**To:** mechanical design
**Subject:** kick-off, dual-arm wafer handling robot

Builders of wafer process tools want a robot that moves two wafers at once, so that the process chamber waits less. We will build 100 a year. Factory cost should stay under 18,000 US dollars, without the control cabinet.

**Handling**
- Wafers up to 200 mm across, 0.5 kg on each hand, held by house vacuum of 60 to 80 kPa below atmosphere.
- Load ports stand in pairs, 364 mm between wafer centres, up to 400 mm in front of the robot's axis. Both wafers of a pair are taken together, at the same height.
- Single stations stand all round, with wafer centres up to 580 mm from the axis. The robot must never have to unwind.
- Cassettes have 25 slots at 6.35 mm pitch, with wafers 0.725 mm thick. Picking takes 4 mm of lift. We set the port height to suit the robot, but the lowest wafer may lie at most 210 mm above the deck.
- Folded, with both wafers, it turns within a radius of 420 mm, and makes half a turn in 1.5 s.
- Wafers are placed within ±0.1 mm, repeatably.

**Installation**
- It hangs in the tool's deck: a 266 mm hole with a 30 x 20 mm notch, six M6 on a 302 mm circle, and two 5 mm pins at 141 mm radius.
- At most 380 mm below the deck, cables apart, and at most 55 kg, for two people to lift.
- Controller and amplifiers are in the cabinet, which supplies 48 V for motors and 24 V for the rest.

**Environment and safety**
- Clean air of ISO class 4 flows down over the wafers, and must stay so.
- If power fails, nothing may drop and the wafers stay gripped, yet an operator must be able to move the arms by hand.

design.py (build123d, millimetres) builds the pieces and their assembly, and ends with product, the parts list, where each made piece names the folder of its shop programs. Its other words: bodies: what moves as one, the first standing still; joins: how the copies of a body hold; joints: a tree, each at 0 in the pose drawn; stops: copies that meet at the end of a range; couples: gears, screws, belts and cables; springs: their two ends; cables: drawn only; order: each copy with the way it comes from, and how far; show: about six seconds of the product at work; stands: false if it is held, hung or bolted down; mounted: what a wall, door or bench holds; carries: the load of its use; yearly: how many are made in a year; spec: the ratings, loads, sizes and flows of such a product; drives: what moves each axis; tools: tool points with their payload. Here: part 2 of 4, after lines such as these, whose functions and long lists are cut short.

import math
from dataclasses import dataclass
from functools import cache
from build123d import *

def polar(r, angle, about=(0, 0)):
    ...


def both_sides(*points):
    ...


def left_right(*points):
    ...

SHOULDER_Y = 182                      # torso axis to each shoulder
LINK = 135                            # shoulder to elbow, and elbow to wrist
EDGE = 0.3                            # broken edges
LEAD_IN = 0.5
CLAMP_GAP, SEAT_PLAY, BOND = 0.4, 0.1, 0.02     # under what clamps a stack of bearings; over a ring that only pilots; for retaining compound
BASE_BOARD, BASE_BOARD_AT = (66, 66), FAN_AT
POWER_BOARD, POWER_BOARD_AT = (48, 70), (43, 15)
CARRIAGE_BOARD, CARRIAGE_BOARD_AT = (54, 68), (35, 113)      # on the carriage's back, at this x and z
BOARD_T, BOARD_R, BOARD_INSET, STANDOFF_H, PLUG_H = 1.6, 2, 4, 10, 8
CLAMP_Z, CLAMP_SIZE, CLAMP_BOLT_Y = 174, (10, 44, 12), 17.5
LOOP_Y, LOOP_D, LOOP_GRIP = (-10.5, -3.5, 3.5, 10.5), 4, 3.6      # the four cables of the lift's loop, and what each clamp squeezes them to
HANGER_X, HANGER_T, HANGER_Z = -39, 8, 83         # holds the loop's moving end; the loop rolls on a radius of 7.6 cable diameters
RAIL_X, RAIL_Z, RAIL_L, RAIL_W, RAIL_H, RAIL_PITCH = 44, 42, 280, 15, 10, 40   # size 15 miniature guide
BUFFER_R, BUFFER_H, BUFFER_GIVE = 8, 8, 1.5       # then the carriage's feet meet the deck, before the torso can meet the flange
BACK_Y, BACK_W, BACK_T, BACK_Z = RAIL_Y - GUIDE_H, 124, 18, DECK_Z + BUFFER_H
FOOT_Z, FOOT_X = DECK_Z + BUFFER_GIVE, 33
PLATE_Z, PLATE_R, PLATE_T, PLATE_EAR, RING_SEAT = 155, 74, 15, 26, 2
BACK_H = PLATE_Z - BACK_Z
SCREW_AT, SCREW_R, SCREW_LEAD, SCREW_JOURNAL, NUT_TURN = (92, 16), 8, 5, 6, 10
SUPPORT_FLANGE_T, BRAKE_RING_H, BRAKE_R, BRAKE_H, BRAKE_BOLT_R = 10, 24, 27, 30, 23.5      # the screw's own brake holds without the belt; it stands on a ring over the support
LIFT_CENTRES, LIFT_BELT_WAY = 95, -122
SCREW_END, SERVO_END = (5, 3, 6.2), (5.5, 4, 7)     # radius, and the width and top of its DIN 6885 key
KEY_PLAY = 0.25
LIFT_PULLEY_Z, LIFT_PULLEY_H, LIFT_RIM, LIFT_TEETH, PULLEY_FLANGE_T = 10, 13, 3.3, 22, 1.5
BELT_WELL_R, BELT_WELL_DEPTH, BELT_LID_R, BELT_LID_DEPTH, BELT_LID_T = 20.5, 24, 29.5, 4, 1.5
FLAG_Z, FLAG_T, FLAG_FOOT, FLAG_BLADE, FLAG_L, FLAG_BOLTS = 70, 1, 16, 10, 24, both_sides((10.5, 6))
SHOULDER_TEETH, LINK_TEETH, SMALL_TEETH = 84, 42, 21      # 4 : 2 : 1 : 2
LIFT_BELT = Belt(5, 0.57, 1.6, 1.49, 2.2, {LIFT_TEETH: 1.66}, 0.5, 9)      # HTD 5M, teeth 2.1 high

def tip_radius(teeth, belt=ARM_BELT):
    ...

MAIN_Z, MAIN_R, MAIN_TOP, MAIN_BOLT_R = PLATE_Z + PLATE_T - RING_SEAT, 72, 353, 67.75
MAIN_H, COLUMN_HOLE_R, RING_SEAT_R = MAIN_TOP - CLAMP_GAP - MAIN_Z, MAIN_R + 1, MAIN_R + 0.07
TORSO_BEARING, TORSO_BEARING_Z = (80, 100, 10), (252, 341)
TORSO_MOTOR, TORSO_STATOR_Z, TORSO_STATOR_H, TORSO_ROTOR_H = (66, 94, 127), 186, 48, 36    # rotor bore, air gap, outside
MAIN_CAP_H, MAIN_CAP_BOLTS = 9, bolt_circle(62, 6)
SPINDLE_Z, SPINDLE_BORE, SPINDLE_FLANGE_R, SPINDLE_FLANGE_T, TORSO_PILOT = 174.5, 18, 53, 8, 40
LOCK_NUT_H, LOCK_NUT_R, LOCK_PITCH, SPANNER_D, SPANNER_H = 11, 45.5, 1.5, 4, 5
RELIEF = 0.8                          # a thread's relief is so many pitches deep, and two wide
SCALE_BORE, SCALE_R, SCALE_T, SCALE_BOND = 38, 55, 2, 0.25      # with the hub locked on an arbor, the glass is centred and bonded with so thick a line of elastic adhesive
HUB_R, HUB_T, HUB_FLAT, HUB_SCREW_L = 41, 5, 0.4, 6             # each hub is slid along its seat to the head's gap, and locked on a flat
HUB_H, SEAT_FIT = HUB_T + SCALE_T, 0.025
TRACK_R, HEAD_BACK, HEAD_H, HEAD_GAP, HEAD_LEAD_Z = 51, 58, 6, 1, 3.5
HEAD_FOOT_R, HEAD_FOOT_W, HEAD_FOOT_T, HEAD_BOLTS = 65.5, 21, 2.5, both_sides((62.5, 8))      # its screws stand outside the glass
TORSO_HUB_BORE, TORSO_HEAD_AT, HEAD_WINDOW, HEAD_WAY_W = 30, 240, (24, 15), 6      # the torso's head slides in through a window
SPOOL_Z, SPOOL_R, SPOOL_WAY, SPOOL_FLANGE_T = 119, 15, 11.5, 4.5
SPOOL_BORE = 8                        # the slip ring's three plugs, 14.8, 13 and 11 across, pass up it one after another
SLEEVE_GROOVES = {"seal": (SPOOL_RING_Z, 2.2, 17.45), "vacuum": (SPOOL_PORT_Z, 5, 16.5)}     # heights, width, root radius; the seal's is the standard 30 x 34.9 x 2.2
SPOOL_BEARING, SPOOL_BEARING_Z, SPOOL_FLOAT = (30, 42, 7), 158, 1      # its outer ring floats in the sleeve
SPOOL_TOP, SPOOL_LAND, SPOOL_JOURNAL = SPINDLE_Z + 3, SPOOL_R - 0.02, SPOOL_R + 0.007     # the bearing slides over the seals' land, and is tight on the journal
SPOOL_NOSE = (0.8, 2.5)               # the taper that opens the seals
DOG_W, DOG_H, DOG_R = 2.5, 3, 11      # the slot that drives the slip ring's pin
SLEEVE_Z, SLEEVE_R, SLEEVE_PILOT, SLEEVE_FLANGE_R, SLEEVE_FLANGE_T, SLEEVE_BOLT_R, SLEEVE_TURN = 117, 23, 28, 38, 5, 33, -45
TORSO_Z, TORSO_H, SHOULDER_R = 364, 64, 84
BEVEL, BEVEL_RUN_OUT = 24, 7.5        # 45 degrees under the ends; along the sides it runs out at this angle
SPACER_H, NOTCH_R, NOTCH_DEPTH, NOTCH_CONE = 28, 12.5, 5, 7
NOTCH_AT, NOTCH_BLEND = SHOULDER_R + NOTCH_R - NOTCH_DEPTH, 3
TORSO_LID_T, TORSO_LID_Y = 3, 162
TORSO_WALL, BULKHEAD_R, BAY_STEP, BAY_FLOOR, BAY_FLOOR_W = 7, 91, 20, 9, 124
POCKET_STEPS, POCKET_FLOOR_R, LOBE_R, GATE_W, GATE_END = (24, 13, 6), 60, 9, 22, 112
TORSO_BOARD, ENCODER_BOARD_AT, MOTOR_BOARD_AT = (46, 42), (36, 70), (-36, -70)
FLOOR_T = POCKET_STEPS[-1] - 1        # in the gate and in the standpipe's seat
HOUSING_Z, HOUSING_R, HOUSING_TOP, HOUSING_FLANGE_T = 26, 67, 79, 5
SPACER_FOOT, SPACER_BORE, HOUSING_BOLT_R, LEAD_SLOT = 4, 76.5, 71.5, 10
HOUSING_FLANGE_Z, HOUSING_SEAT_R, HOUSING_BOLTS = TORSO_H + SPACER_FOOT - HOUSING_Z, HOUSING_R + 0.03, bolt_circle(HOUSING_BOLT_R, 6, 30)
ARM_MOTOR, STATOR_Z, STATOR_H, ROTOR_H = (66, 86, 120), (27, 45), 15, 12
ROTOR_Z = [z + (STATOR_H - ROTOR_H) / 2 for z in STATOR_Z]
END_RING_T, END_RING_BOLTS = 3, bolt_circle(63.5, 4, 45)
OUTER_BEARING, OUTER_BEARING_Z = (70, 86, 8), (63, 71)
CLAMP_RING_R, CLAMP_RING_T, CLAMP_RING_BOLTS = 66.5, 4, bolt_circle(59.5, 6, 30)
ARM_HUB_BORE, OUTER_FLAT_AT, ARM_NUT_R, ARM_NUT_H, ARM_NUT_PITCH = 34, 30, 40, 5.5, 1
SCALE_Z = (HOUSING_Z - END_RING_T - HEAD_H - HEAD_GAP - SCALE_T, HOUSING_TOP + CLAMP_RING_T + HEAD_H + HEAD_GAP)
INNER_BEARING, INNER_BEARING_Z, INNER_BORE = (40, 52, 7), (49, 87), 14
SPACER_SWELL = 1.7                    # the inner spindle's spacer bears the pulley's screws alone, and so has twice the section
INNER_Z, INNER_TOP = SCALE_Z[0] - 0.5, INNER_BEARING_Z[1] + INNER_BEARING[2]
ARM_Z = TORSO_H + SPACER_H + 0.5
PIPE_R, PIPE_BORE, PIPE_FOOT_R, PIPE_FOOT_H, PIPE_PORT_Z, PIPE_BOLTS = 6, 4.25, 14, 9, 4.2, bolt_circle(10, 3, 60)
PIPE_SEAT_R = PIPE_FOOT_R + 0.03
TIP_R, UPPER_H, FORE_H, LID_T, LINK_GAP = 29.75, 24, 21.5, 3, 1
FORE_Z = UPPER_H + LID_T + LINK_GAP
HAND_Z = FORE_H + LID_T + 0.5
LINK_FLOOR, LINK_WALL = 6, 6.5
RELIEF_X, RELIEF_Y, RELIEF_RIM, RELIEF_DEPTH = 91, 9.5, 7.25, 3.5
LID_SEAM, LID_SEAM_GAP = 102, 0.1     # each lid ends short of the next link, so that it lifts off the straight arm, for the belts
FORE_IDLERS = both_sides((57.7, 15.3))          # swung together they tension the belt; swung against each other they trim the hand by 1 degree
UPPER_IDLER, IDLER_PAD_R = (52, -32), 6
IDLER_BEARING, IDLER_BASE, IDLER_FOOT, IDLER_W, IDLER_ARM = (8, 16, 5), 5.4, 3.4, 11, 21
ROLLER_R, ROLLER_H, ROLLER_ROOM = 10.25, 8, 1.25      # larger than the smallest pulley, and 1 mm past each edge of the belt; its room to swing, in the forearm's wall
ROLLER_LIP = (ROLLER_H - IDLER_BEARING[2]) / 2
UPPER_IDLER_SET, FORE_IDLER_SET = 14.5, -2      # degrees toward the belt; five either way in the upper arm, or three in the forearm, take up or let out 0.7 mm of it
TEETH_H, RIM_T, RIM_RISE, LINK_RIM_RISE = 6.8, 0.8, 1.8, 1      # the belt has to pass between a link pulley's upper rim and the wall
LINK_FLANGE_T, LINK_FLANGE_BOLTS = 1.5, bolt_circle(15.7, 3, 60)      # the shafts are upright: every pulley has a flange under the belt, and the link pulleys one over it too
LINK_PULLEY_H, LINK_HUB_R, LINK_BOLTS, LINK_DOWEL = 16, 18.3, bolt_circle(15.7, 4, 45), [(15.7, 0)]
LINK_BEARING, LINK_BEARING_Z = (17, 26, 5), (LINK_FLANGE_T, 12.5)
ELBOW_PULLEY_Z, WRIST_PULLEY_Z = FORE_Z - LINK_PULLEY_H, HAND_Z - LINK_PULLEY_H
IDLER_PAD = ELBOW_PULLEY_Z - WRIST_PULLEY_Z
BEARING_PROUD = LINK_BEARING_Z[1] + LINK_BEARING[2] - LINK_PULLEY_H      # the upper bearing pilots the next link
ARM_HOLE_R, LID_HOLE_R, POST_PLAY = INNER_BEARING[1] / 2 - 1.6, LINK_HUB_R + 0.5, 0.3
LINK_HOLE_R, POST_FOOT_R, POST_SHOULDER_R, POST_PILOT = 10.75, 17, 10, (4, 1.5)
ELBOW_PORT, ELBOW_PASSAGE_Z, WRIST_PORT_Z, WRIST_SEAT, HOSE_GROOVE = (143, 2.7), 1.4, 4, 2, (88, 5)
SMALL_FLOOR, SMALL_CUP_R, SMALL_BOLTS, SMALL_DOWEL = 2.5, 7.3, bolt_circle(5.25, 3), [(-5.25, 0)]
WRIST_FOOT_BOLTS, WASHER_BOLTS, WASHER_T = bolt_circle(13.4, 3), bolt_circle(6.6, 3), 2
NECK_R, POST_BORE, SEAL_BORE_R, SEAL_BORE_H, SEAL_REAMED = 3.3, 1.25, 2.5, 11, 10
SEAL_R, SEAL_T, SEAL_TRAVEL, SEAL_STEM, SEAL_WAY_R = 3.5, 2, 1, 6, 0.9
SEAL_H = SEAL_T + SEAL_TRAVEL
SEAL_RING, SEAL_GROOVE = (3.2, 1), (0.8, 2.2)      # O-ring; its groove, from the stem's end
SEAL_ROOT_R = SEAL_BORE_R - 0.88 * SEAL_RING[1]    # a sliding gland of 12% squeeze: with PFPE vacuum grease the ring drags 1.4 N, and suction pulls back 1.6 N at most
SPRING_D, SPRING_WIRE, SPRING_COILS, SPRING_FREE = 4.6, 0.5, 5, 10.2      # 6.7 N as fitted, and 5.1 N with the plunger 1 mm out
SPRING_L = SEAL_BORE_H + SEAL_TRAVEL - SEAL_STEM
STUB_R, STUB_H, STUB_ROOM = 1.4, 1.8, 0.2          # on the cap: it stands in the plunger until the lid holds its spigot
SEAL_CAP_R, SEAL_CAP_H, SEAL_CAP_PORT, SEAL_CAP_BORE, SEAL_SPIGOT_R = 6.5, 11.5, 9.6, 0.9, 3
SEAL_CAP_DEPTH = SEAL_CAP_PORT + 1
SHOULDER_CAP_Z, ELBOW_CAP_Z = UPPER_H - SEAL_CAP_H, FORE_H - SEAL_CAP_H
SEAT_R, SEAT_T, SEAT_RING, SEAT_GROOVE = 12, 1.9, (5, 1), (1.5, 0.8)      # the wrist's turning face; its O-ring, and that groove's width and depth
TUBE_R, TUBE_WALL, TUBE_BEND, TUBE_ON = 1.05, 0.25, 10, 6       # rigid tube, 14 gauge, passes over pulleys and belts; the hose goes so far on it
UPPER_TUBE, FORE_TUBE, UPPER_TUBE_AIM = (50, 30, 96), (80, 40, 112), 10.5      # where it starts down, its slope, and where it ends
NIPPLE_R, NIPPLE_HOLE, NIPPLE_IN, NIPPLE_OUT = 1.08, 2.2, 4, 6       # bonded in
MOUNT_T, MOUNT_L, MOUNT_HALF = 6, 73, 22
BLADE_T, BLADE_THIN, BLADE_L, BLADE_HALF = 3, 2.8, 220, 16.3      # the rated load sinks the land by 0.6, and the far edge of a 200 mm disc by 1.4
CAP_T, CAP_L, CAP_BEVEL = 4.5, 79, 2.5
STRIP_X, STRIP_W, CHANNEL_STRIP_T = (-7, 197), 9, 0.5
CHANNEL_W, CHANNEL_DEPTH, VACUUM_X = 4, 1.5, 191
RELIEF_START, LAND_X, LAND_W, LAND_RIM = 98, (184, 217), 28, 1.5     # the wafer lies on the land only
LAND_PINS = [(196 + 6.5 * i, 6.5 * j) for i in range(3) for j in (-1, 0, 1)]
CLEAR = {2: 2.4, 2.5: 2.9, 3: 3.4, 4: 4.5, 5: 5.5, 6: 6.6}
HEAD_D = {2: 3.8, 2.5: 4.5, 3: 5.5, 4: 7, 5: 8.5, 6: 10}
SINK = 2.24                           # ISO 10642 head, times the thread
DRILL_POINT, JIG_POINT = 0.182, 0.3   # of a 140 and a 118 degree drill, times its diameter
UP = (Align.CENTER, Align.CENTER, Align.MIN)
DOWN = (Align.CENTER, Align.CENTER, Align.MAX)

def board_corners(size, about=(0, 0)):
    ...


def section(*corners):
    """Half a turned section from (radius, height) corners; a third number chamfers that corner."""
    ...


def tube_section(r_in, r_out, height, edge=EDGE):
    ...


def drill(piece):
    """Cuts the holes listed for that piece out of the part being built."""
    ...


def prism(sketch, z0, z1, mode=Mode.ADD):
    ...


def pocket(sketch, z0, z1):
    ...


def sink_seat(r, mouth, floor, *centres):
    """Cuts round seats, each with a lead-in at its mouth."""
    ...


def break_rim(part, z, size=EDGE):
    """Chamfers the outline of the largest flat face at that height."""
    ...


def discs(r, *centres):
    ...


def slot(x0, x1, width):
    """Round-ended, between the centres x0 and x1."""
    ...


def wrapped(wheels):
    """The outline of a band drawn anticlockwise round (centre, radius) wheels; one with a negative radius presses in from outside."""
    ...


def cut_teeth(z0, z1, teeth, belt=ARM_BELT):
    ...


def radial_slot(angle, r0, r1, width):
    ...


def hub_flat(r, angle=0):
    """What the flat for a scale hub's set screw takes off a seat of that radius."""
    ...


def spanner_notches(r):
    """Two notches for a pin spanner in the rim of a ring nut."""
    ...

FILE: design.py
def make_cable_clamp():
    with BuildPart() as part:
        Box(*CLAMP_SIZE, align=(Align.MIN, Align.CENTER, Align.CENTER))
        with Locations(*[(0, y, 0) for y in LOOP_Y]):
            Box(LOOP_GRIP, LOOP_D, CLAMP_SIZE[2], align=(Align.MIN, Align.CENTER, Align.CENTER), mode=Mode.SUBTRACT)
        drill("cable clamp")
    return part.part


def make_loop_hanger():
    with BuildPart() as part:
        Box(HANGER_T, CLAMP_SIZE[1], PLATE_Z - HANGER_Z, align=(Align.MAX, Align.CENTER, Align.MIN))
        drill("loop hanger")
    return part.part


def belt_lid_outline():
    return slot(0, LIFT_CENTRES, 2 * BELT_LID_R - 0.8)


def make_belt_lid():
    with BuildPart() as part:
        prism(belt_lid_outline(), 0, BELT_LID_T)
        drill("belt lid")
    return part.part


def board(size):
    with BuildPart() as part:
        with BuildSketch():
            RectangleRounded(*size, BOARD_R)
            with Locations(*board_corners(size)):
                Circle(1.6, mode=Mode.SUBTRACT)
        extrude(amount=BOARD_T)
    return part.part


def make_base_board():
    return board(BASE_BOARD)


def make_power_board():
    return board(POWER_BOARD)


def make_carriage_board():
    return board(CARRIAGE_BOARD)


def make_encoder_board():
    return board(TORSO_BOARD)


def make_motor_board():
    return board(TORSO_BOARD)


# ---------------------------------------------------------------- lift pieces
LIFT_TIP_R = tip_radius(LIFT_TEETH, LIFT_BELT)
LIFT_RIM_R = LIFT_TIP_R + RIM_RISE


def lift_pulley(shaft_r, key_w, key_top):
    """Its rim is uppermost when fitted; a loose flange closes it from below, once the belt is on."""
    bore = shaft_r + 0.01
    with BuildPart() as part:
        revolve(section((bore, 0, EDGE), (LIFT_RIM_R, 0), (LIFT_RIM_R, LIFT_PULLEY_H), (bore, LIFT_PULLEY_H, EDGE)))
        cut_teeth(LIFT_RIM, LIFT_PULLEY_H, LIFT_TEETH, LIFT_BELT)
        Box(key_top + KEY_PLAY, key_w, LIFT_PULLEY_H, align=(Align.MIN, Align.CENTER, Align.MIN), mode=Mode.SUBTRACT)     # DIN 6885 keyway
    return part.part


def make_screw_pulley():
    return lift_pulley(*SCREW_END)


def make_servo_pulley():
    return lift_pulley(*SERVO_END)


def make_pulley_flange():
    with BuildPart() as part:
        prism(discs(LIFT_RIM_R) - discs(CLEAR[4] / 2), 0, PULLEY_FLANGE_T)
    return part.part


def make_brake_ring():
    """Stands on the screw support's flange, centred by its barrel, and carries the screw's brake; its flat clears the power board."""
    with BuildPart() as part:
        revolve(section((12, 17.5), (18.1, 17.5), (18.1, 0, EDGE), (BRAKE_R, 0, EDGE), (BRAKE_R, BRAKE_RING_H, EDGE), (12, BRAKE_RING_H, EDGE)))
        with Locations((-22, 0, 0)):
            Box(BRAKE_R, 2 * BRAKE_R, 14, align=(Align.MAX, Align.CENTER, Align.MIN), mode=Mode.SUBTRACT)
        drill("brake ring")
    return part.part


def back_outline():
    """It stands on the buffers between its two feet."""
    with BuildSketch() as sketch:
        with Locations((0, BACK_H)):
            Rectangle(BACK_W, PLATE_Z - FOOT_Z, align=(Align.CENTER, Align.MAX))
        RectangleRounded(2 * FOOT_X, 4 * BUFFER_H, 4.1, align=(Align.CENTER, Align.MAX), mode=Mode.SUBTRACT)
    return Plane.XZ * sketch.sketch


def make_carriage_back():
    with BuildPart() as part:
        extrude(back_outline(), amount=BACK_T)
        drill("carriage back")
    return part.part


def carriage_outline(grow=0):
    return wrapped([((0, 0), PLATE_R + grow), (SCREW_AT, PLATE_EAR + grow), ((PLATE_R - 6, BACK_Y - 2), 6 + grow), ((6.5 - PLATE_R, BACK_Y - 2), 6 + grow)])


def head_window():
    """The way in for the torso's read head."""
    return radial_slot(TORSO_HEAD_AT, HEAD_BACK, PLATE_R + 4, HEAD_WINDOW[0])


def head_lead_way():
    return radial_slot(TORSO_HEAD_AT, HEAD_FOOT_R - 0.5, PLATE_R + 4, HEAD_WAY_W)


def make_carriage_plate():
    with BuildPart() as part:
        prism(carriage_outline(), 0, PLATE_T)
        sink_seat(RING_SEAT_R, PLATE_T, PLATE_T - RING_SEAT)
        sink_seat(SLEEVE_PILOT, 0, PLATE_T)
        sink_seat(SCREW_R + 1, 0, PLATE_T, SCREW_AT)
        pocket(head_window(), PLATE_T - RING_SEAT, PLATE_T)
        pocket(head_lead_way(), 0, PLATE_T)
        drill("carriage plate")
    return part.part


def make_home_flag():
    with BuildPart() as part:
        with BuildSketch() as angle:
            Polygon((0, 0), (FLAG_FOOT, 0), (FLAG_FOOT, FLAG_T), (FLAG_T, FLAG_T), (FLAG_T, FLAG_BLADE), (0, FLAG_BLADE), align=None)
            fillet(angle.vertices().sort_by_distance((FLAG_T, FLAG_T, 0))[0], FLAG_T)
            fillet(angle.vertices().sort_by_distance((0, 0, 0))[0], 2 * FLAG_T)
        extrude(amount=FLAG_L / 2, both=True)
        drill("home flag")
    return part.part


# ---------------------------------------------------------------- torso drive pieces
def make_main_ring():
    """The column that rises through the flange; it holds the torso's bearings and stator."""
    stator, seat = TORSO_MOTOR[2] / 2 + BOND, TORSO_BEARING[1] / 2
    stator_top, lip = TORSO_STATOR_Z + TORSO_STATOR_H - MAIN_Z, TORSO_BEARING_Z[0] - MAIN_Z
    with BuildPart() as part:
        revolve(section((stator, 0, LEAD_IN), (MAIN_R, 0, LEAD_IN), (MAIN_R, MAIN_H, EDGE), (seat, MAIN_H, LEAD_IN), (seat, lip), (seat - 3, lip), (seat - 3, lip - 4),
                        (stator - 3.5, lip - 4), (stator - 3.5, stator_top), (stator, stator_top)))
        pocket(head_window(), 0, HEAD_WINDOW[1])
        drill("main ring")
    return part.part


def make_main_cap():
    """Its nose clamps the outer rings and their spacer."""
    seat, nose = TORSO_BEARING[1] / 2, TORSO_BEARING_Z[1] + TORSO_BEARING[2] - MAIN_TOP
    with BuildPart() as part:
        revolve(section((seat - 3, nose), (seat - 0.03, nose, EDGE), (seat - 0.03, 0), (MAIN_R, 0, EDGE), (MAIN_R, MAIN_CAP_H, LEAD_IN),
                        (SPINDLE_FLANGE_R + 1, MAIN_CAP_H, EDGE), (SPINDLE_FLANGE_R + 1, 2.2), (seat - 3, 2.2)))
        drill("main cap")
    return part.part


def spacer(r_in, r_out, inner_edge, outer_edge, bearing, heights, stock):
    """The two steel spacers of a pair are ground together to one length. Clamped with the set torques, they shorten alike within 0.002,
    so that the matched bearings keep the preload that is ground into them."""
    top = heights[1] - heights[0] - bearing[2]
    with BuildPart() as part:
        revolve(section((r_in, -stock, inner_edge + stock), (r_out, -stock, outer_edge + stock), (r_out, top + stock, outer_edge + stock), (r_in, top + stock, inner_edge + stock)))
    return part.part


def bearing_spacer(bearing, heights, stock=0):
    return spacer(bearing[1] / 2 - max((bearing[1] - bearing[0]) * 0.15, 1.6), bearing[1] / 2 - 0.05, EDGE, EDGE, bearing, heights, stock)


def inner_spacer(bearing, heights, stock=0, swell=0):
    """swell: how much thicker it is between its end faces, which touch the inner rings only."""
    return spacer(bearing[0] / 2 + 0.05, bearing[0] / 2 + (bearing[1] - bearing[0]) * 0.15 + swell, 0.2, 0.2 + swell, bearing, heights, stock)


def make_torso_bearing_spacer():
    return bearing_spacer(TORSO_BEARING, TORSO_BEARING_Z)


def make_torso_inner_spacer():
    return inner_spacer(TORSO_BEARING, TORSO_BEARING_Z)


TORSO_ROTOR_Z = TORSO_STATOR_Z + (TORSO_STATOR_H - TORSO_ROTOR_H) / 2
TORSO_SCALE_Z = MAIN_Z + HEAD_H + HEAD_GAP
HUB_SEAT_H = HUB_H + 1.5
LOCK_THREAD = (TORSO_BEARING_Z[0] - LOCK_NUT_H - 1 - SPINDLE_Z, TORSO_BEARING_Z[0] - 2.5 - SPINDLE_Z)


def make_torso_spindle():
    """Of the same steel as its spacer and lock nut, so that the bearings stay clamped when the motor warms it."""
    journal, rotor, scale = TORSO_BEARING[0] / 2, TORSO_MOTOR[0] / 2 - BOND, TORSO_HUB_BORE - SEAT_FIT
    rotor_top, shoulder, top = (z - SPINDLE_Z for z in (TORSO_ROTOR_Z + TORSO_ROTOR_H, TORSO_BEARING_Z[1] + TORSO_BEARING[2], TORSO_Z))
    (start, end), root = LOCK_THREAD, journal - RELIEF * LOCK_PITCH
    with BuildPart() as part:
        revolve(section((SPINDLE_BORE, 0, LEAD_IN), (scale, 0, EDGE), (scale, HUB_SEAT_H), (rotor, HUB_SEAT_H, LEAD_IN), (rotor, rotor_top), (rotor + 4, rotor_top), (rotor + 4, start),
                        (journal, start, 1), (journal, end), (root, end), (root, end + 2 * LOCK_PITCH), (journal, end + 2 * LOCK_PITCH), (journal, shoulder), (journal + 3, shoulder),
                        (journal + 3, top - SPINDLE_FLANGE_T), (SPINDLE_FLANGE_R, top - SPINDLE_FLANGE_T, EDGE), (SPINDLE_FLANGE_R, top, EDGE), (TORSO_PILOT - 0.04, top),
                        (TORSO_PILOT - 0.04, top + 4, LEAD_IN), (30, top + 4, 1), (30, end + 12), (SPINDLE_BORE, end)))
        pocket(hub_flat(TORSO_HUB_BORE, TORSO_HEAD_AT), 0, HUB_SEAT_H)
        drill("torso spindle")
    return part.part


def scale_hub(name, bore):
    """Of a steel that grows with heat nearly as the glass does."""
    spigot = SCALE_BORE - SCALE_BOND
    with BuildPart() as part:
        revolve(section((bore, 0, EDGE), (HUB_R, 0, EDGE), (HUB_R, HUB_T), (spigot, HUB_T), (spigot, HUB_H, EDGE), (bore, HUB_H, EDGE)))
        drill(name)
    return part.part


def make_torso_scale_hub():
    return scale_hub("torso scale hub", TORSO_HUB_BORE)


def make_torso_lock_nut():
    """M80 x 1.5; it clamps the inner rings and their spacer."""
    with BuildPart() as part:
        revolve(section((TORSO_BEARING[0] / 2, 0), (LOCK_NUT_R, 0, EDGE), (LOCK_NUT_R, LOCK_NUT_H - 1), (LOCK_NUT_R - 2.5, LOCK_NUT_H - 1),
                        (LOCK_NUT_R - 2.5, LOCK_NUT_H), (TORSO_BEARING[0] / 2, LOCK_NUT_H)))
        pocket(discs(SPANNER_D / 2, *spanner_notches(LOCK_NUT_R)), 0, SPANNER_H)
    return part.part


def spool_wall(stock=0):
    """Corners of what is ground, from the nose up: the seals' land, and the bearing's journal."""
    seat, (narrow, nose) = SPOOL_BEARING_Z - SPOOL_Z, SPOOL_NOSE
    corners = [(SPOOL_LAND - narrow, 0), (SPOOL_LAND, nose), (SPOOL_LAND, seat - 2), (SPOOL_JOURNAL, seat - 1), (SPOOL_JOURNAL, seat + SPOOL_BEARING[2])]
    return [(r + stock, z) for r, z in corners]


def spool(stock=0):
    top, flange, shoulder = (z - SPOOL_Z for z in (SPOOL_TOP, SPINDLE_Z, SPOOL_BEARING_Z + SPOOL_BEARING[2]))
    with BuildPart() as part:
        revolve(section((SPOOL_BORE, 0, 1), *spool_wall(stock), (SPOOL_R + 1.8, shoulder), (SPOOL_R + 1.8, flange - SPOOL_FLANGE_T),
                        (SLEEVE_PILOT - 0.5, flange - SPOOL_FLANGE_T, EDGE), (SLEEVE_PILOT - 0.5, flange, EDGE), (SPINDLE_BORE - 0.01, flange),
                        (SPINDLE_BORE - 0.01, top, LEAD_IN), (SPOOL_BORE, top, EDGE)))
        pocket(slot(-DOG_R, DOG_R, DOG_W), 0, DOG_H)
        drill("spool")
    return part.part


def make_spool():
    """Carries both vacuum circuits across the torso's axis: each passage opens into its own ring groove of the sleeve, between two seals.
    Its land is ground to Ra 0.2 and wiped with PFPE vacuum grease. Its short pilot is a transition fit, which the screws draw home."""
    return spool()


def make_spool_sleeve():
    """Holds the three rotary seals. Loose in the carriage plate until its screws are tight, so that the spool's bearing centres it."""
    flange, seat = PLATE_Z - SLEEVE_Z, SPOOL_BEARING_Z - SPOOL_FLOAT - SLEEVE_Z
    top, bore = seat + SPOOL_FLOAT + SPOOL_BEARING[2], SPOOL_R + 0.1
    with BuildPart() as part:
        revolve(section((bore, 0, EDGE), (SLEEVE_R, 0, EDGE), (SLEEVE_R, flange - SLEEVE_FLANGE_T), (SLEEVE_FLANGE_R, flange - SLEEVE_FLANGE_T, EDGE), (SLEEVE_FLANGE_R, flange, EDGE),
                        (SLEEVE_PILOT - 0.2, flange), (SLEEVE_PILOT - 0.2, top, LEAD_IN), (SPOOL_BEARING[1] / 2, top, LEAD_IN), (SPOOL_BEARING[1] / 2, seat),
                        (19, seat), (19, seat - 1), (bore + 0.8, seat - 1), (bore, seat - 3.5)))
        for heights, width, root in SLEEVE_GROOVES.values():
            for z in heights:
                pocket(discs(root), z - width / 2 - SLEEVE_Z, z + width / 2 - SLEEVE_Z)
        drill("spool sleeve")
    return part.part


# ---------------------------------------------------------------- torso pieces
def torso_outline():
    return Rot(0, 0, 90) * slot(-SHOULDER_Y, SHOULDER_Y, 2 * SHOULDER_R)


def bevel_outline(height):
    """Where the 45 degree bevel lies at that height: two end arcs and their tangents, which meet beyond the sides."""
    r = SHOULDER_R - BEVEL + height
    x, y = polar(r, BEVEL_RUN_OUT, (0, SHOULDER_Y))
    widest = x + y * math.tan(math.radians(BEVEL_RUN_OUT))
    with BuildSketch() as sketch:
        with BuildLine():
            for s in (1, -1):
                Polyline((s * x, -s * y), (s * widest, 0), (s * x, s * y))
                ThreePointArc((s * x, s * y), (0, s * (SHOULDER_Y + r)), (-s * x, s * y))
        make_face()
    return sketch.sketch


def motor_pocket():
    """Six lobes pilot the motor housing and take its screws."""
    with BuildSketch() as sketch:
        Circle(SHOULDER_R - TORSO_WALL)
        with PolarLocations(HOUSING_SEAT_R + LOBE_R, 6):
            Circle(LOBE_R, mode=Mode.SUBTRACT)
        fillet(sketch.vertices(), 8.5)
    return sketch.sketch


def torso_bay(width):
    with BuildSketch() as sketch:
        Rectangle(width, 2 * SHOULDER_Y)
        with Locations(*both_sides((0, SHOULDER_Y))):
            Circle(BULKHEAD_R, mode=Mode.SUBTRACT)
        fillet(sketch.vertices(), 8.5)
    return sketch.sketch


def torso_gate(side):
    """The way for leads and hose through a bulkhead."""
    return Pos(0, side * SHOULDER_Y) * Rot(0, 0, -90 * side) * slot(PIPE_FOOT_R + 4, GATE_END - GATE_W / 2, GATE_W)


def make_torso():
    with BuildPart() as part:
        prism(torso_outline(), 0, TORSO_H)
        extrude(bevel_outline(0), amount=TORSO_H + 1, dir=(0, 0, 1), taper=-45, mode=Mode.INTERSECT)
        for side in (1, -1):
            centre = (0, side * SHOULDER_Y)
            pocket(Pos(*centre) * motor_pocket(), POCKET_STEPS[0], TORSO_H)
            pocket(discs(HOUSING_SEAT_R, centre), POCKET_STEPS[1], POCKET_STEPS[0])
            pocket(discs(POCKET_FLOOR_R, centre), POCKET_STEPS[2], POCKET_STEPS[1])
            pocket(discs(PIPE_SEAT_R, centre), FLOOR_T, POCKET_STEPS[2])
            pocket(torso_gate(side), FLOOR_T, TORSO_H)
            with Locations((0, side * (SHOULDER_Y + NOTCH_AT), TORSO_H)):
                Cone(NOTCH_R - NOTCH_CONE, NOTCH_R, NOTCH_CONE, align=DOWN, mode=Mode.SUBTRACT)
        pocket(torso_bay(2 * (SHOULDER_R - TORSO_WALL)), BAY_STEP, TORSO_H)
        pocket(torso_bay(BAY_FLOOR_W), BAY_FLOOR, BAY_STEP)
        sink_seat(TORSO_PILOT, 0, BAY_FLOOR)
        drill("torso")
    return part.part


def torso_lid_outline():
    with BuildSketch() as sketch:
        Rectangle(2 * SHOULDER_R, 2 * TORSO_LID_Y)
        with Locations(*both_sides((0, SHOULDER_Y))):
            Circle(SHOULDER_R + 0.2, mode=Mode.SUBTRACT)
    return sketch.sketch


def make_torso_lid():
    with BuildPart() as part:
        prism(torso_lid_outline(), 0, TORSO_LID_T)
        break_rim(part, TORSO_LID_T)
        drill("torso lid")
    return part.part


def spacer_notch():
    """The round notch, whose two edges blend into the spacer's wall."""
    with BuildSketch() as wall:
        Circle(SHOULDER_R)
        with PolarLocations(NOTCH_AT, 1, 180):
            Circle(NOTCH_R, mode=Mode.SUBTRACT)
        fillet([v for v in wall.vertices() if abs(v.Y) > 1], NOTCH_BLEND)
    return discs(2 * NOTCH_R, (-NOTCH_AT, 0)) - wall.sketch


def foot_notch():
    """Lets the stators' and the upper head's leads pass as the drive goes in."""
    return slot(HOUSING_R - LEAD_SLOT, SPACER_BORE - LEAD_SLOT / 2, LEAD_SLOT)


def make_shoulder_spacer():
    bore = HOUSING_SEAT_R
    with BuildPart() as part:
        revolve(section((bore, 0, EDGE), (SHOULDER_R, 0, EDGE), (SHOULDER_R, SPACER_H, EDGE), (SPACER_BORE + 0.5, SPACER_H, LEAD_IN), (SPACER_BORE + 0.5, SPACER_FOOT), (bore, SPACER_FOOT, LEAD_IN)))
        pocket(spacer_notch(), 0, SPACER_H)
        pocket(foot_notch(), 0, SPACER_FOOT)
        drill("shoulder spacer")
    return part.part


def seal_bore(z):
    """Corners of the bore for a seal's plunger and spring, from its mouth at z down to the passage."""
    drilled = SEAL_BORE_R - 0.1
    return [(SEAL_BORE_R, z, EDGE), (SEAL_BORE_R, z - SEAL_REAMED), (drilled, z - SEAL_REAMED), (drilled, z - SEAL_BORE_H), (POST_BORE, z - SEAL_BORE_H)]


PIPE_TOP = ARM_Z + SHOULDER_CAP_Z - SEAL_H - FLOOR_T
PIPE_DEPTH = PIPE_TOP - SEAL_BORE_H - 4


def make_standpipe():
    """Stands still on the shoulder's axis and brings the vacuum up to the arm."""
    bore = PIPE_BORE
    with BuildPart() as part:
        revolve(section((6.5, 0), (PIPE_FOOT_R, 0, EDGE), (PIPE_FOOT_R, PIPE_FOOT_H, EDGE), (PIPE_R, PIPE_FOOT_H), (PIPE_R, PIPE_TOP, 1), *seal_bore(PIPE_TOP),
                        (POST_BORE, PIPE_DEPTH + 2 * (bore - POST_BORE) * DRILL_POINT), (bore, PIPE_DEPTH), (bore, 1.2), (6.5, 1.2)))
        drill("standpipe")
    return part.part


# ---------------------------------------------------------------- shoulder drive pieces
def lead_slot():
    return slot(ARM_MOTOR[2] / 2 - LEAD_SLOT, HOUSING_R + LEAD_SLOT, LEAD_SLOT)


def flange_notch():
    """For the upper head's lead."""
    return slot(HOUSING_R + LEAD_SLOT / 2 + 0.5, SPACER_BORE + LEAD_SLOT, LEAD_SLOT)


LEAD_SLOT_H = STATOR_Z[1] + STATOR_H - 4 - HOUSING_Z

def make_motor_housing():
    stator, seat = ARM_MOTOR[2] / 2 + BOND, OUTER_BEARING[1] / 2 + BOND / 2
    flange, (top, stop, lip) = HOUSING_FLANGE_Z, (z - HOUSING_Z for z in (HOUSING_TOP, STATOR_Z[1] + STATOR_H, OUTER_BEARING_Z[0]))
    with BuildPart() as part:
        revolve(section((stator, 0, LEAD_IN), (HOUSING_R, 0, 1), (HOUSING_R, flange), (SPACER_BORE, flange, EDGE), (SPACER_BORE, flange + HOUSING_FLANGE_T, EDGE),
                        (HOUSING_R - 3, flange + HOUSING_FLANGE_T), (HOUSING_R - 3, top, EDGE), (seat, top, LEAD_IN), (seat, lip), (seat - 2.2, lip),
                        (seat - 2.2, stop + 1), (stator - 3.5, stop + 1), (stator - 3.5, stop), (stator, stop)))
        pocket(lead_slot(), 0, LEAD_SLOT_H)
        pocket(flange_notch(), flange, flange + HOUSING_FLANGE_T)
        drill("motor housing")
    return part.part


def make_stator_spacer():
    with BuildPart() as part:
        revolve(tube_section(ARM_MOTOR[2] / 2 - 4, ARM_MOTOR[2] / 2 - 0.1, STATOR_Z[1] - STATOR_Z[0] - STATOR_H))
    return part.part


def make_end_ring():
    """Closes the housing under the bonded stators, and carries the lower read head."""
    stator, top = ARM_MOTOR[2] / 2, END_RING_T + STATOR_Z[0] - HOUSING_Z
    with BuildPart() as part:
        revolve(section((HUB_R + 1.5, 0, EDGE), (HOUSING_R - 0.2, 0, EDGE), (HOUSING_R - 0.2, END_RING_T, EDGE), (stator - 0.05, END_RING_T), (stator - 0.05, top, EDGE),
                        (stator - 3.5, top), (stator - 3.5, END_RING_T), (HUB_R + 1.5, END_RING_T, EDGE)))
        drill("end ring")
    return part.part


def make_clamp_ring():
    """Retains the outer spindle's bonded bearings, and carries the upper read head."""
    with BuildPart() as part:
        revolve(tube_section(OUTER_BEARING[1] / 2 - 2.4, CLAMP_RING_R, CLAMP_RING_T))
        drill("clamp ring")
    return part.part


ARM_NUT_THREAD = (HOUSING_TOP + 1.5 - ROTOR_Z[1], SCALE_Z[1] - HUB_T - 0.5 - ROTOR_Z[1])


def make_outer_spindle():
    journal, rotor, seat, hub = OUTER_BEARING[0] / 2, ARM_MOTOR[0] / 2 - BOND, INNER_BEARING[1] / 2 + BOND / 2, ARM_HUB_BORE - SEAT_FIT
    shoulder, lip, top = (z - ROTOR_Z[1] for z in (OUTER_BEARING_Z[0], INNER_BEARING_Z[0], ARM_Z))
    start, end = ARM_NUT_THREAD
    relief, root = start - 2 * ARM_NUT_PITCH, journal - RELIEF * ARM_NUT_PITCH
    with BuildPart() as part:
        revolve(section((seat - 1.8, 0, EDGE), (rotor, 0, LEAD_IN), (rotor, ROTOR_H), (journal + 2.4, ROTOR_H), (journal + 2.4, shoulder), (journal, shoulder), (journal, relief),
                        (root, relief), (root, start), (journal, start), (journal, end, 0.6), (hub, end), (hub, top, EDGE), (seat, top, EDGE), (seat, lip), (seat - 1.8, lip)))
        pocket(hub_flat(ARM_HUB_BORE, OUTER_FLAT_AT), end, top)
        drill("outer spindle")
    return part.part


def make_shoulder_lock_nut():
    """M70 x 1; it clamps the inner rings of the outer spindle's matched pair."""
    bore = OUTER_BEARING[0] / 2
    with BuildPart() as part:
        revolve(section((bore, 0), (bore + 2.4, 0), (bore + 2.4, 0.5), (ARM_NUT_R, 0.5), (ARM_NUT_R, ARM_NUT_H, EDGE), (bore, ARM_NUT_H)))
        pocket(discs(SPANNER_D / 2, *spanner_notches(ARM_NUT_R)), ARM_NUT_H / 2, ARM_NUT_H)
    return part.part


def make_scale_hub():
    return scale_hub("scale hub", ARM_HUB_BORE)


def make_inner_spindle():
    journal, rotor, hub = INNER_BEARING[0] / 2, ARM_MOTOR[0] / 2 - BOND, ARM_HUB_BORE - SEAT_FIT
    seat, shoulder, top = (z - INNER_Z for z in (ROTOR_Z[0], INNER_BEARING_Z[0], INNER_TOP - CLAMP_GAP))
    with BuildPart() as part:
        revolve(section((29, 0, LEAD_IN), (hub, 0, EDGE), (hub, HUB_SEAT_H), (hub + 3, HUB_SEAT_H, EDGE), (hub + 3, seat, EDGE), (rotor, seat), (rotor, seat + ROTOR_H, LEAD_IN),
                        (journal + 6, seat + ROTOR_H), (journal + 1.8, seat + ROTOR_H + 4.2), (journal + 1.8, shoulder), (journal, shoulder), (journal, top, LEAD_IN),
                        (INNER_BORE, top, EDGE), (INNER_BORE, seat + 13), (29, seat - 2)))
        pocket(hub_flat(ARM_HUB_BORE), 0, HUB_SEAT_H)
        drill("inner spindle")
    return part.part


SHOULDER_RIM, LINK_RIM, SMALL_RIM = ELBOW_PULLEY_Z + LINK_FLANGE_T, LINK_FLANGE_T + TEETH_H, WRIST_PULLEY_Z + LINK_FLANGE_T - BEARING_PROUD     # where each pulley's teeth meet its flange


def make_shoulder_pulley():
    tip, hub, foot = tip_radius(SHOULDER_TEETH), INNER_BEARING[0] / 2 + 1.8, INNER_TOP - ARM_Z
    rim, top = SHOULDER_RIM, SHOULDER_RIM + TEETH_H
    with BuildPart() as part:
        revolve(section((PIPE_R + 2, foot - 2.5), (INNER_BORE - 0.01, foot - 2.5, EDGE), (INNER_BORE - 0.01, foot), (hub, foot), (hub, LINK_FLOOR + 0.5), (hub + 2, LINK_FLOOR + 0.5),
                        (hub + 2, rim - RIM_T), (tip + RIM_RISE, rim - RIM_T), (tip + RIM_RISE, top), (tip - 5, top, EDGE), (tip - 5, rim + 2.5),
                        (hub - 1.3, rim + 2.5), (hub - 1.3, LINK_FLOOR), (PIPE_R + 2, LINK_FLOOR)))
        cut_teeth(rim, top, SHOULDER_TEETH)
        drill("shoulder pulley")
    return part.part


# ---------------------------------------------------------------- arm pieces
def upper_outline(inset=0):
    return wrapped([((0, 0), SHOULDER_R - inset), ((LINK, 0), TIP_R - inset)])


def fore_outline(inset=0):
    return slot(0, LINK, 2 * (TIP_R - inset))


def upper_reliefs():
    """The two lightening pockets under the elbow."""
    with BuildSketch() as sketch:
        add(upper_outline(RELIEF_RIM))
        with Locations((RELIEF_X, 0)):
            Rectangle(LINK, 2 * SHOULDER_R, align=(Align.MIN, Align.CENTER), mode=Mode.INTERSECT)
        Rectangle(4 * LINK, 2 * RELIEF_Y, mode=Mode.SUBTRACT)
        corners = sketch.vertices().group_by(Axis.X)
        fillet(corners[0] + corners[-1], 3.2)
    return sketch.sketch


def idler_pad():
    return discs(IDLER_PAD_R, UPPER_IDLER)


def make_upper_arm():
    with BuildPart() as part:
        prism(upper_outline(), 0, UPPER_H)
        break_rim(part, 0)
        break_rim(part, UPPER_H)
        pocket(upper_outline(LINK_WALL), LINK_FLOOR, UPPER_H)
        prism(idler_pad(), LINK_FLOOR, LINK_FLOOR + IDLER_PAD)
        pocket(discs(ARM_HOLE_R), 0, LINK_FLOOR)
        sink_seat(INNER_BEARING[1] / 2, 0, INNER_TOP - ARM_Z + SEAT_PLAY)
        sink_seat(POST_PILOT[0], LINK_FLOOR, LINK_FLOOR - POST_PILOT[1] - POST_PLAY, (LINK, 0))
        pocket(upper_reliefs(), 0, RELIEF_DEPTH)
        drill("upper arm")
    return part.part


def lid_outline(link_outline, tip):
    """A link's outline on one side of the seam."""
    with BuildSketch() as sketch:
        add(link_outline)
        with Locations((LID_SEAM + tip * LID_SEAM_GAP, 0)):
            Rectangle(2 * LINK, 2 * LINK, align=(Align.MIN if tip else Align.MAX, Align.CENTER), mode=Mode.INTERSECT)
    return sketch.sketch


def link_lid(link_outline, name, tip=False):
    with BuildPart() as part:
        prism(lid_outline(link_outline, tip), 0, LID_T)
        break_rim(part, LID_T)
        if tip:
            pocket(discs(LID_HOLE_R, (LINK, 0)), 0, LID_T)
        drill(name)
    return part.part


def make_upper_arm_lid():
    return link_lid(upper_outline(), "upper arm lid")


def make_upper_arm_tip_cover():
    return link_lid(upper_outline(), "upper arm tip cover", tip=True)


def make_forearm_lid():
    return link_lid(fore_outline(), "forearm lid")


def make_forearm_tip_cover():
    return link_lid(fore_outline(), "forearm tip cover", tip=True)


def hose_groove():
    return slot(HOSE_GROOVE[0], LINK, HOSE_GROOVE[1])


def belt_room():
    """The forearm's hollow, with a bay in each wall for an idler's roller."""
    with BuildSketch() as sketch:
        add(fore_outline(LINK_WALL))
        with Locations(*(polar(IDLER_ARM, -FORE_IDLER_SET * math.copysign(1, y), (x, y)) for x, y in FORE_IDLERS)):
            Circle(ROLLER_R + ROLLER_ROOM)
    return sketch.sketch


def make_forearm():
    with BuildPart() as part:
        prism(fore_outline(), 0, FORE_H)
        break_rim(part, 0)
        break_rim(part, FORE_H)
        pocket(belt_room(), LINK_FLOOR, FORE_H)
        pocket(discs(LINK_HOLE_R), 0, LINK_FLOOR)
        sink_seat(LINK_BEARING[1] / 2, 0, BEARING_PROUD + SEAT_PLAY)
        sink_seat(POST_SHOULDER_R, LINK_FLOOR, WRIST_SEAT - POST_PLAY, (LINK, 0))
        pocket(hose_groove(), WRIST_SEAT - POST_PLAY, LINK_FLOOR)
        drill("forearm")
    return part.part


ELBOW_POST_TOP, WRIST_POST_TOP = FORE_Z + ELBOW_CAP_Z - SEAL_H - LINK_FLOOR, HAND_Z + BEARING_PROUD - CLAMP_GAP


def post_top(pulley_z, top, passage_z):
    """Corners of a post from its foot's top face up: shoulder, bearing seat, the elbow's neck, and down its bore."""
    journal, lower, upper = LINK_BEARING[0] / 2, pulley_z + LINK_BEARING_Z[0], pulley_z + LINK_BEARING_Z[1] + LINK_BEARING[2] - CLAMP_GAP
    neck = [(NECK_R, upper), (NECK_R, top, 0.2)] if top > upper + 1 else []
    return [(POST_FOOT_R, pulley_z - 0.5, EDGE), (POST_SHOULDER_R - 0.1, pulley_z - 0.5), (POST_SHOULDER_R - 0.1, lower), (journal, lower), (journal, upper, EDGE),
            *neck, *seal_bore(top), (POST_BORE, passage_z), (0, passage_z - 2 * POST_BORE * DRILL_POINT)]


def make_elbow_post():
    r, depth = POST_PILOT
    with BuildPart() as part:
        revolve(section((0, -depth), (r - 0.01, -depth, EDGE), (r - 0.01, 0), (POST_FOOT_R, 0, EDGE),
                        *post_top(ELBOW_PULLEY_Z - LINK_FLOOR, ELBOW_POST_TOP, ELBOW_PASSAGE_Z)))
        drill("elbow post")
    return part.part


def make_wrist_post():
    with BuildPart() as part:
        revolve(section((0, WRIST_SEAT), (POST_SHOULDER_R - 0.01, WRIST_SEAT, EDGE), (POST_SHOULDER_R - 0.01, LINK_FLOOR), (POST_FOOT_R, LINK_FLOOR, EDGE),
                        *post_top(WRIST_PULLEY_Z, WRIST_POST_TOP, WRIST_PORT_Z)))
        drill("wrist post")
    return part.part


def make_link_pulley():
    """Bearing housing and pulley in one, screwed under the link that it drives: elbow and wrist alike."""
    tip, seat, rim = tip_radius(LINK_TEETH), LINK_BEARING[1] / 2 + BOND / 2, LINK_RIM
    with BuildPart() as part:
        revolve(section((seat, LINK_FLANGE_T), (tip + LINK_RIM_RISE, LINK_FLANGE_T), (tip + LINK_RIM_RISE, rim + RIM_T), (LINK_HUB_R, rim + RIM_T), (LINK_HUB_R, LINK_PULLEY_H, EDGE),
                        (seat, LINK_PULLEY_H, EDGE)))
        cut_teeth(LINK_FLANGE_T, rim, LINK_TEETH)
        drill("link pulley")
    return part.part


def make_link_pulley_flange():
    """Screwed under the link pulley: the belt's edge runs on its flared rim, and the lower bearing stops on it."""
    tip, bore = tip_radius(LINK_TEETH), LINK_BEARING[1] / 2 - 1.3
    with BuildPart() as part:
        revolve(section((bore, 0), (tip + RIM_RISE, 0), (tip + RIM_RISE, LINK_FLANGE_T - EDGE), (tip, LINK_FLANGE_T), (bore, LINK_FLANGE_T, 0.2)))
        drill("link pulley flange")
    return part.part


def make_link_bearing_spacer():
    return bearing_spacer(LINK_BEARING, LINK_BEARING_Z)


def make_inner_bearing_spacer():
    return bearing_spacer(INNER_BEARING, INNER_BEARING_Z)


def make_link_inner_spacer():
    return inner_spacer(LINK_BEARING, LINK_BEARING_Z)


def make_spindle_inner_spacer():
    return inner_spacer(INNER_BEARING, INNER_BEARING_Z, swell=SPACER_SWELL)


def make_small_pulley():
    """Fixed on the elbow post, whose bearings it clamps; the elbow's seal sits in its cup."""
    tip, top = tip_radius(SMALL_TEETH), SMALL_RIM + TEETH_H
    with BuildPart() as part:
        revolve(section((NECK_R + 0.02, 0, EDGE), (tip + 0.1, 0, EDGE), (tip + 0.1, SMALL_RIM - RIM_T), (tip + RIM_RISE, SMALL_RIM - RIM_T), (tip + RIM_RISE, top),
                        (SMALL_CUP_R, top, EDGE), (SMALL_CUP_R, SMALL_FLOOR), (NECK_R + 0.02, SMALL_FLOOR)))
        cut_teeth(SMALL_RIM, top, SMALL_TEETH)
        drill("small pulley")
    return part.part


def make_wrist_washer():
    """Clamps the wrist's inner rings and their spacer."""
    bore, rim = SEAL_R + 0.3, POST_SHOULDER_R - 0.1
    with BuildPart() as part:
        revolve(section((bore, 0, 0.2), (rim, 0, 0.2), (rim, WASHER_T), (bore, WASHER_T)))
        drill("wrist washer")
    return part.part


IDLER_POST, IDLER_TOP = IDLER_BEARING[0] / 2 - BOND / 2, IDLER_BASE + IDLER_BEARING[2]


def idler_foot():
    return slot(-IDLER_ARM, 0, IDLER_W)


def make_idler_arm():
    """Swung about its screw, and then clamped by it, it tensions the belt."""
    with BuildPart() as part:
        prism(idler_foot(), 0, IDLER_FOOT)
        revolve(section((0, IDLER_FOOT), (IDLER_POST + 1.2, IDLER_FOOT), (IDLER_POST + 1.2, IDLER_BASE), (IDLER_POST, IDLER_BASE), (IDLER_POST, IDLER_TOP, EDGE), (0, IDLER_TOP)))
        drill("idler arm")
    return part.part


def make_idler_roller():
    """Runs on the belt's back; it is bonded on its bearing, and rests on it by its lip."""
    seat, lip = IDLER_BEARING[1] / 2 + BOND / 2, ROLLER_H - ROLLER_LIP
    with BuildPart() as part:
        revolve(section((seat, 0, EDGE), (ROLLER_R, 0, EDGE), (ROLLER_R, ROLLER_H, EDGE), (seat - 1, ROLLER_H), (seat - 1, lip), (seat, lip)))
    return part.part


STUB_SOCKET = (STUB_R + STUB_ROOM, SEAL_STEM + SEAL_T - STUB_H - STUB_ROOM)      # radius and floor, in the plunger


def make_seal_face():
    """The plunger: its head runs on the cap or the seat, its stem slides in the post."""
    stem, root, top, (low, high), (socket, floor) = SEAL_BORE_R - 0.03, SEAL_ROOT_R, SEAL_STEM + SEAL_T, SEAL_GROOVE, STUB_SOCKET
    with BuildPart() as part:
        revolve(section((SEAL_WAY_R, 0), (stem, 0, 0.2), (stem, low), (root, low), (root, high), (stem, high), (stem, SEAL_STEM), (SEAL_R, SEAL_STEM), (SEAL_R, top, 0.2),
                        (socket, top), (socket, floor), (SEAL_WAY_R, floor - 2 * (socket - SEAL_WAY_R) * DRILL_POINT)))
    return part.part


def make_seal_spring():
    with BuildPart() as part:
        prism(discs(SPRING_D / 2) - discs(SPRING_D / 2 - SPRING_WIRE), 0, SPRING_L)
    return part.part


def make_seal_cap():
    """Turns with the lid, takes the vacuum from the plunger and hands it to the tube."""
    bore, top = SEAL_CAP_BORE, SEAL_CAP_H + LID_T
    with BuildPart() as part:
        revolve(section((bore, -STUB_H), (STUB_R, -STUB_H, 0.2), (STUB_R, 0), (SEAL_CAP_R, 0, EDGE), (SEAL_CAP_R, SEAL_CAP_H, 0.2), (SEAL_SPIGOT_R, SEAL_CAP_H), (SEAL_SPIGOT_R, top, 1),
                        (0, top), (0, SEAL_CAP_DEPTH + 2 * bore * DRILL_POINT), (bore, SEAL_CAP_DEPTH)))
        drill("seal cap")
    return part.part


def hose(r_out, r_in, bend, *corners):
    with BuildPart() as part:
        with BuildLine() as path:
            FilletPolyline(*corners, radius=bend)
        with BuildSketch(Plane(origin=corners[0], z_dir=Vector(corners[1]) - Vector(corners[0]))):
            Circle(r_out)
            Circle(r_in, mode=Mode.SUBTRACT)
        sweep(path=path.line)
    return part.part


def tube_corners(way, high, low):
    """Level out of its cap, down a slope, and level again at the height of the next post's nipple."""
    start, slope, end = way
    return [(SEAL_CAP_R - NIPPLE_IN, 0, high), (start, 0, high), (start + (high - low) / math.tan(math.radians(slope)), 0, low), (end, 0, low)]


UPPER_TUBE_CORNERS = tube_corners(UPPER_TUBE, SHOULDER_CAP_Z + SEAL_CAP_PORT, LINK_FLOOR + ELBOW_PORT[1])
FORE_TUBE_CORNERS = tube_corners(FORE_TUBE, ELBOW_CAP_Z + SEAL_CAP_PORT, WRIST_PORT_Z)


def make_upper_arm_tube():
    return hose(TUBE_R, TUBE_R - TUBE_WALL, TUBE_BEND, *UPPER_TUBE_CORNERS)


def make_forearm_tube():
    return hose(TUBE_R, TUBE_R - TUBE_WALL, TUBE_BEND, *FORE_TUBE_CORNERS)


# ---------------------------------------------------------------- hand pieces
def hand_outline(length):
    """Round at the wrist, tapering to the mount's end, then more slowly to the tip; cut off at that length."""
    leave = math.degrees(math.atan2(MOUNT_HALF, MOUNT_L) + math.acos(TIP_R / math.hypot(MOUNT_L, MOUNT_HALF)))
    x, y = polar(TIP_R, leave)
    side = [(x, y), (MOUNT_L, MOUNT_HALF)]
    if length > MOUNT_L:
        side.append((length, MOUNT_HALF + (BLADE_HALF - MOUNT_HALF) * (length - MOUNT_L) / (BLADE_L - MOUNT_L)))
    with BuildSketch() as sketch:
        with BuildLine():
            Polyline(*side, *[(u, -v) for u, v in reversed(side)])
            ThreePointArc((x, -y), (-TIP_R, 0), (x, y))
        make_face()
        fillet(sketch.vertices().group_by(Axis.X)[-1], 1.5)
    return sketch.sketch


def make_blade_mount():
    with BuildPart() as part:
        prism(hand_outline(MOUNT_L), 0, MOUNT_T)
        break_rim(part, MOUNT_T)
        pocket(discs(LINK_HOLE_R), 0, MOUNT_T)
        sink_seat(LINK_BEARING[1] / 2, 0, BEARING_PROUD + SEAT_PLAY)
        sink_seat(SEAT_R + 0.03, MOUNT_T, MOUNT_T - SEAT_T)
        drill("blade mount")
    return part.part


def make_seal_seat():
    """The wrist's plunger runs on its underside; an O-ring seals it to the paddle."""
    r, (width, depth) = sum(SEAT_RING) / 2, SEAT_GROOVE
    with BuildPart() as part:
        revolve(section((SEAL_WAY_R, 0), (SEAT_R, 0, EDGE), (SEAT_R, SEAT_T), (SEAL_WAY_R, SEAT_T)))
        pocket(discs(r + width / 2) - discs(r - width / 2), SEAT_T - depth, SEAT_T)
    return part.part


def strip_outline(play=0):
    return slot(STRIP_X[0] + STRIP_W / 2, STRIP_X[1] - STRIP_W / 2, STRIP_W - play)


def vacuum_channel():
    return slot(0, VACUUM_X, CHANNEL_W)


def land(inset=0):
    with BuildSketch() as sketch:
        with Locations((sum(LAND_X) / 2, 0)):
            RectangleRounded(LAND_X[1] - LAND_X[0] - 2 * inset, LAND_W - 2 * inset, 4 - inset)
    return sketch.sketch


def land_cavity():
    return land(LAND_RIM) - discs(1, *LAND_PINS)


def blade_relief():
    with BuildSketch() as sketch:
        with Locations((RELIEF_START, 0)):
            Rectangle(BLADE_L - RELIEF_START + 18, 2 * TIP_R, align=(Align.MIN, Align.CENTER))
    return sketch.sketch


def make_blade():
    with BuildPart() as part:
        prism(hand_outline(BLADE_L), 0, BLADE_T)
        pocket(blade_relief() - land(), BLADE_THIN, BLADE_T)
        pocket(land_cavity(), BLADE_THIN, BLADE_T)
        pocket(strip_outline(), 0, CHANNEL_STRIP_T)
        pocket(vacuum_channel(), 0, CHANNEL_DEPTH)
        drill("blade")
    return part.part


def channel_strip_outline():
    return strip_outline(0.3) - discs(POST_BORE)


def make_channel_strip():
    with BuildPart() as part:
        prism(channel_strip_outline(), 0, CHANNEL_STRIP_T)
    return part.part


def make_wrist_cap():
    with BuildPart() as part:
        prism(hand_outline(CAP_L), 0, CAP_T)
        break_rim(part, CAP_T, LEAD_IN)
        with Locations(Pos(CAP_L, 0, CAP_T) * Rot(0, 45, 0)):
            Box(4 * CAP_BEVEL, 2 * TIP_R, CAP_BEVEL * math.sqrt(2), mode=Mode.SUBTRACT)
        drill("wrist cap")
    return part.part


# ---------------------------------------------------------------- bought parts
@cache
def make_screw(standard, m, length):
    """ISO 4762 cap, ISO 7380 button or ISO 10642 countersunk screw, with its hexagon socket."""
    r, tip = m / 2, 0.12 * m
    head, top, socket = {
        "ISO4762": ([(r, 0), (HEAD_D[m] / 2, 0), (HEAD_D[m] / 2, m, 0.08 * m)], m, 0.55 * m),
        "ISO7380": ([(r, 0), (0.95 * m, 0), (0.95 * m, 0.1 * m), (0.8 * m, 0.3 * m), (0.45 * m, 0.55 * m)], 0.55 * m, 0.35 * m),
        "ISO10642": ([(r, r - SINK * r), (SINK * r, 0)], 0, 0.4 * m)}[standard]
    with BuildPart() as part:
        revolve(section((0, -length), (r, -length, tip), *head, (0, top)))
        with BuildSketch(Plane.XY.offset(top)):
            RegularPolygon((0.4 if standard == "ISO4762" else 0.32) * m, 6, major_radius=False)
        extrude(amount=-socket, mode=Mode.SUBTRACT)
    return part.part


def make_hex_nut(m, flats, height):
    """ISO 4032."""
    corner = flats / math.sqrt(3)
    with BuildPart() as part:
        with BuildSketch():
            RegularPolygon(corner, 6)
        extrude(amount=height)
        revolve(section((m / 2, 0), (flats / 2, 0), (corner + 0.1, 0.55), (corner + 0.1, height - 0.55), (flats / 2, height), (m / 2, height)), mode=Mode.INTERSECT)
    return part.part


def make_hub_screw():
    """ISO 4026."""
    with BuildPart() as part:
        revolve(section((0, -HUB_SCREW_L), (1.5, -HUB_SCREW_L, 0.36), (1.5, 0), (0, 0)))
        with BuildSketch():
            RegularPolygon(0.75, 6, major_radius=False)
        extrude(amount=-2.3, mode=Mode.SUBTRACT)
    return part.part


@cache
def make_dowel(d, length):
    with BuildPart() as part:
        revolve(section((0, 0), (d / 2, 0, d / 10), (d / 2, length, d / 10), (0, length)))
    return part.part


@cache
def make_ring(r_in, r_out, height):
    """Washers, glass scales, hose nipples and the spool's PTFE rings."""
    with BuildPart() as part:
        prism(discs(r_out) - discs(r_in), 0, height)
    return part.part


@cache
def make_inner_ring(bore, outside, width):
    r = bore / 2 + 0.16 * (outside - bore)
    with BuildPart() as part:
        revolve(section((bore / 2, 0, EDGE), (r, 0), (r, width), (bore / 2, width, EDGE)))
    return part.part


@cache
def make_outer_ring(bore, outside, width):
    """With its balls and shields."""
    shield, r = bore / 2 + 0.16 * (outside - bore) + 0.25, outside / 2 - 0.16 * (outside - bore)
    with BuildPart() as part:
        revolve(section((shield, EDGE), (r, EDGE), (r, 0), (outside / 2, 0, EDGE), (outside / 2, width, EDGE), (r, width), (r, width - EDGE), (shield, width - EDGE)))
    return part.part


@cache
def make_o_ring(bore, cord):
    with BuildPart() as part:
        Torus((bore + cord) / 2, cord / 2)
    return part.part


def make_stator(motor, height):
    """Laminations and potted winding of a frameless torque motor."""
    gap, outside = motor[1] / 2 + 0.5, motor[2] / 2
    with BuildPart() as part:
        revolve(section((gap + 1.5, 0), (outside, 0, EDGE), (outside, height, EDGE), (gap + 1.5, height), (gap, height - 3), (gap, 3)))
    return part.part


def make_rotor(motor, height):
    """Steel yoke with twenty-four magnets."""
    with BuildPart() as part:
        prism(discs(motor[1] / 2) - discs(motor[0] / 2), 0, height)
        with PolarLocations(motor[1] / 2, 24):
            Box(6, 1.5, height, align=UP, mode=Mode.SUBTRACT)
    return part.part


def make_read_head(holes):
    """Drawn about the axis that it measures; its lead leaves between the two ears of its foot."""
    with BuildPart() as part:
        with Locations((2 * TRACK_R - HEAD_BACK, 0, 0)):
            Box(HEAD_FOOT_R - 2 * TRACK_R + HEAD_BACK, HEAD_FOOT_W, HEAD_FOOT_T, align=(Align.MIN, Align.CENTER, Align.MIN))
        with Locations((HEAD_BACK, 0, 0)):
            Box(HEAD_BACK, HEAD_WAY_W, HEAD_H, align=(Align.MIN, Align.CENTER, Align.MIN), mode=Mode.SUBTRACT)
        with Locations((TRACK_R, 0, 0)):
            Box(2 * (HEAD_BACK - TRACK_R), 12, HEAD_H, align=UP)
        with_holes(holes)
    return part.part


def rail_section(play=0):
    with BuildSketch() as sketch:
        Rectangle(RAIL_W + 2 * play, RAIL_H + play, align=(Align.CENTER, Align.MAX))
        with Locations(*left_right((RAIL_W / 2 + play, -7))):
            Circle(1.5, mode=Mode.SUBTRACT)
    return sketch.sketch
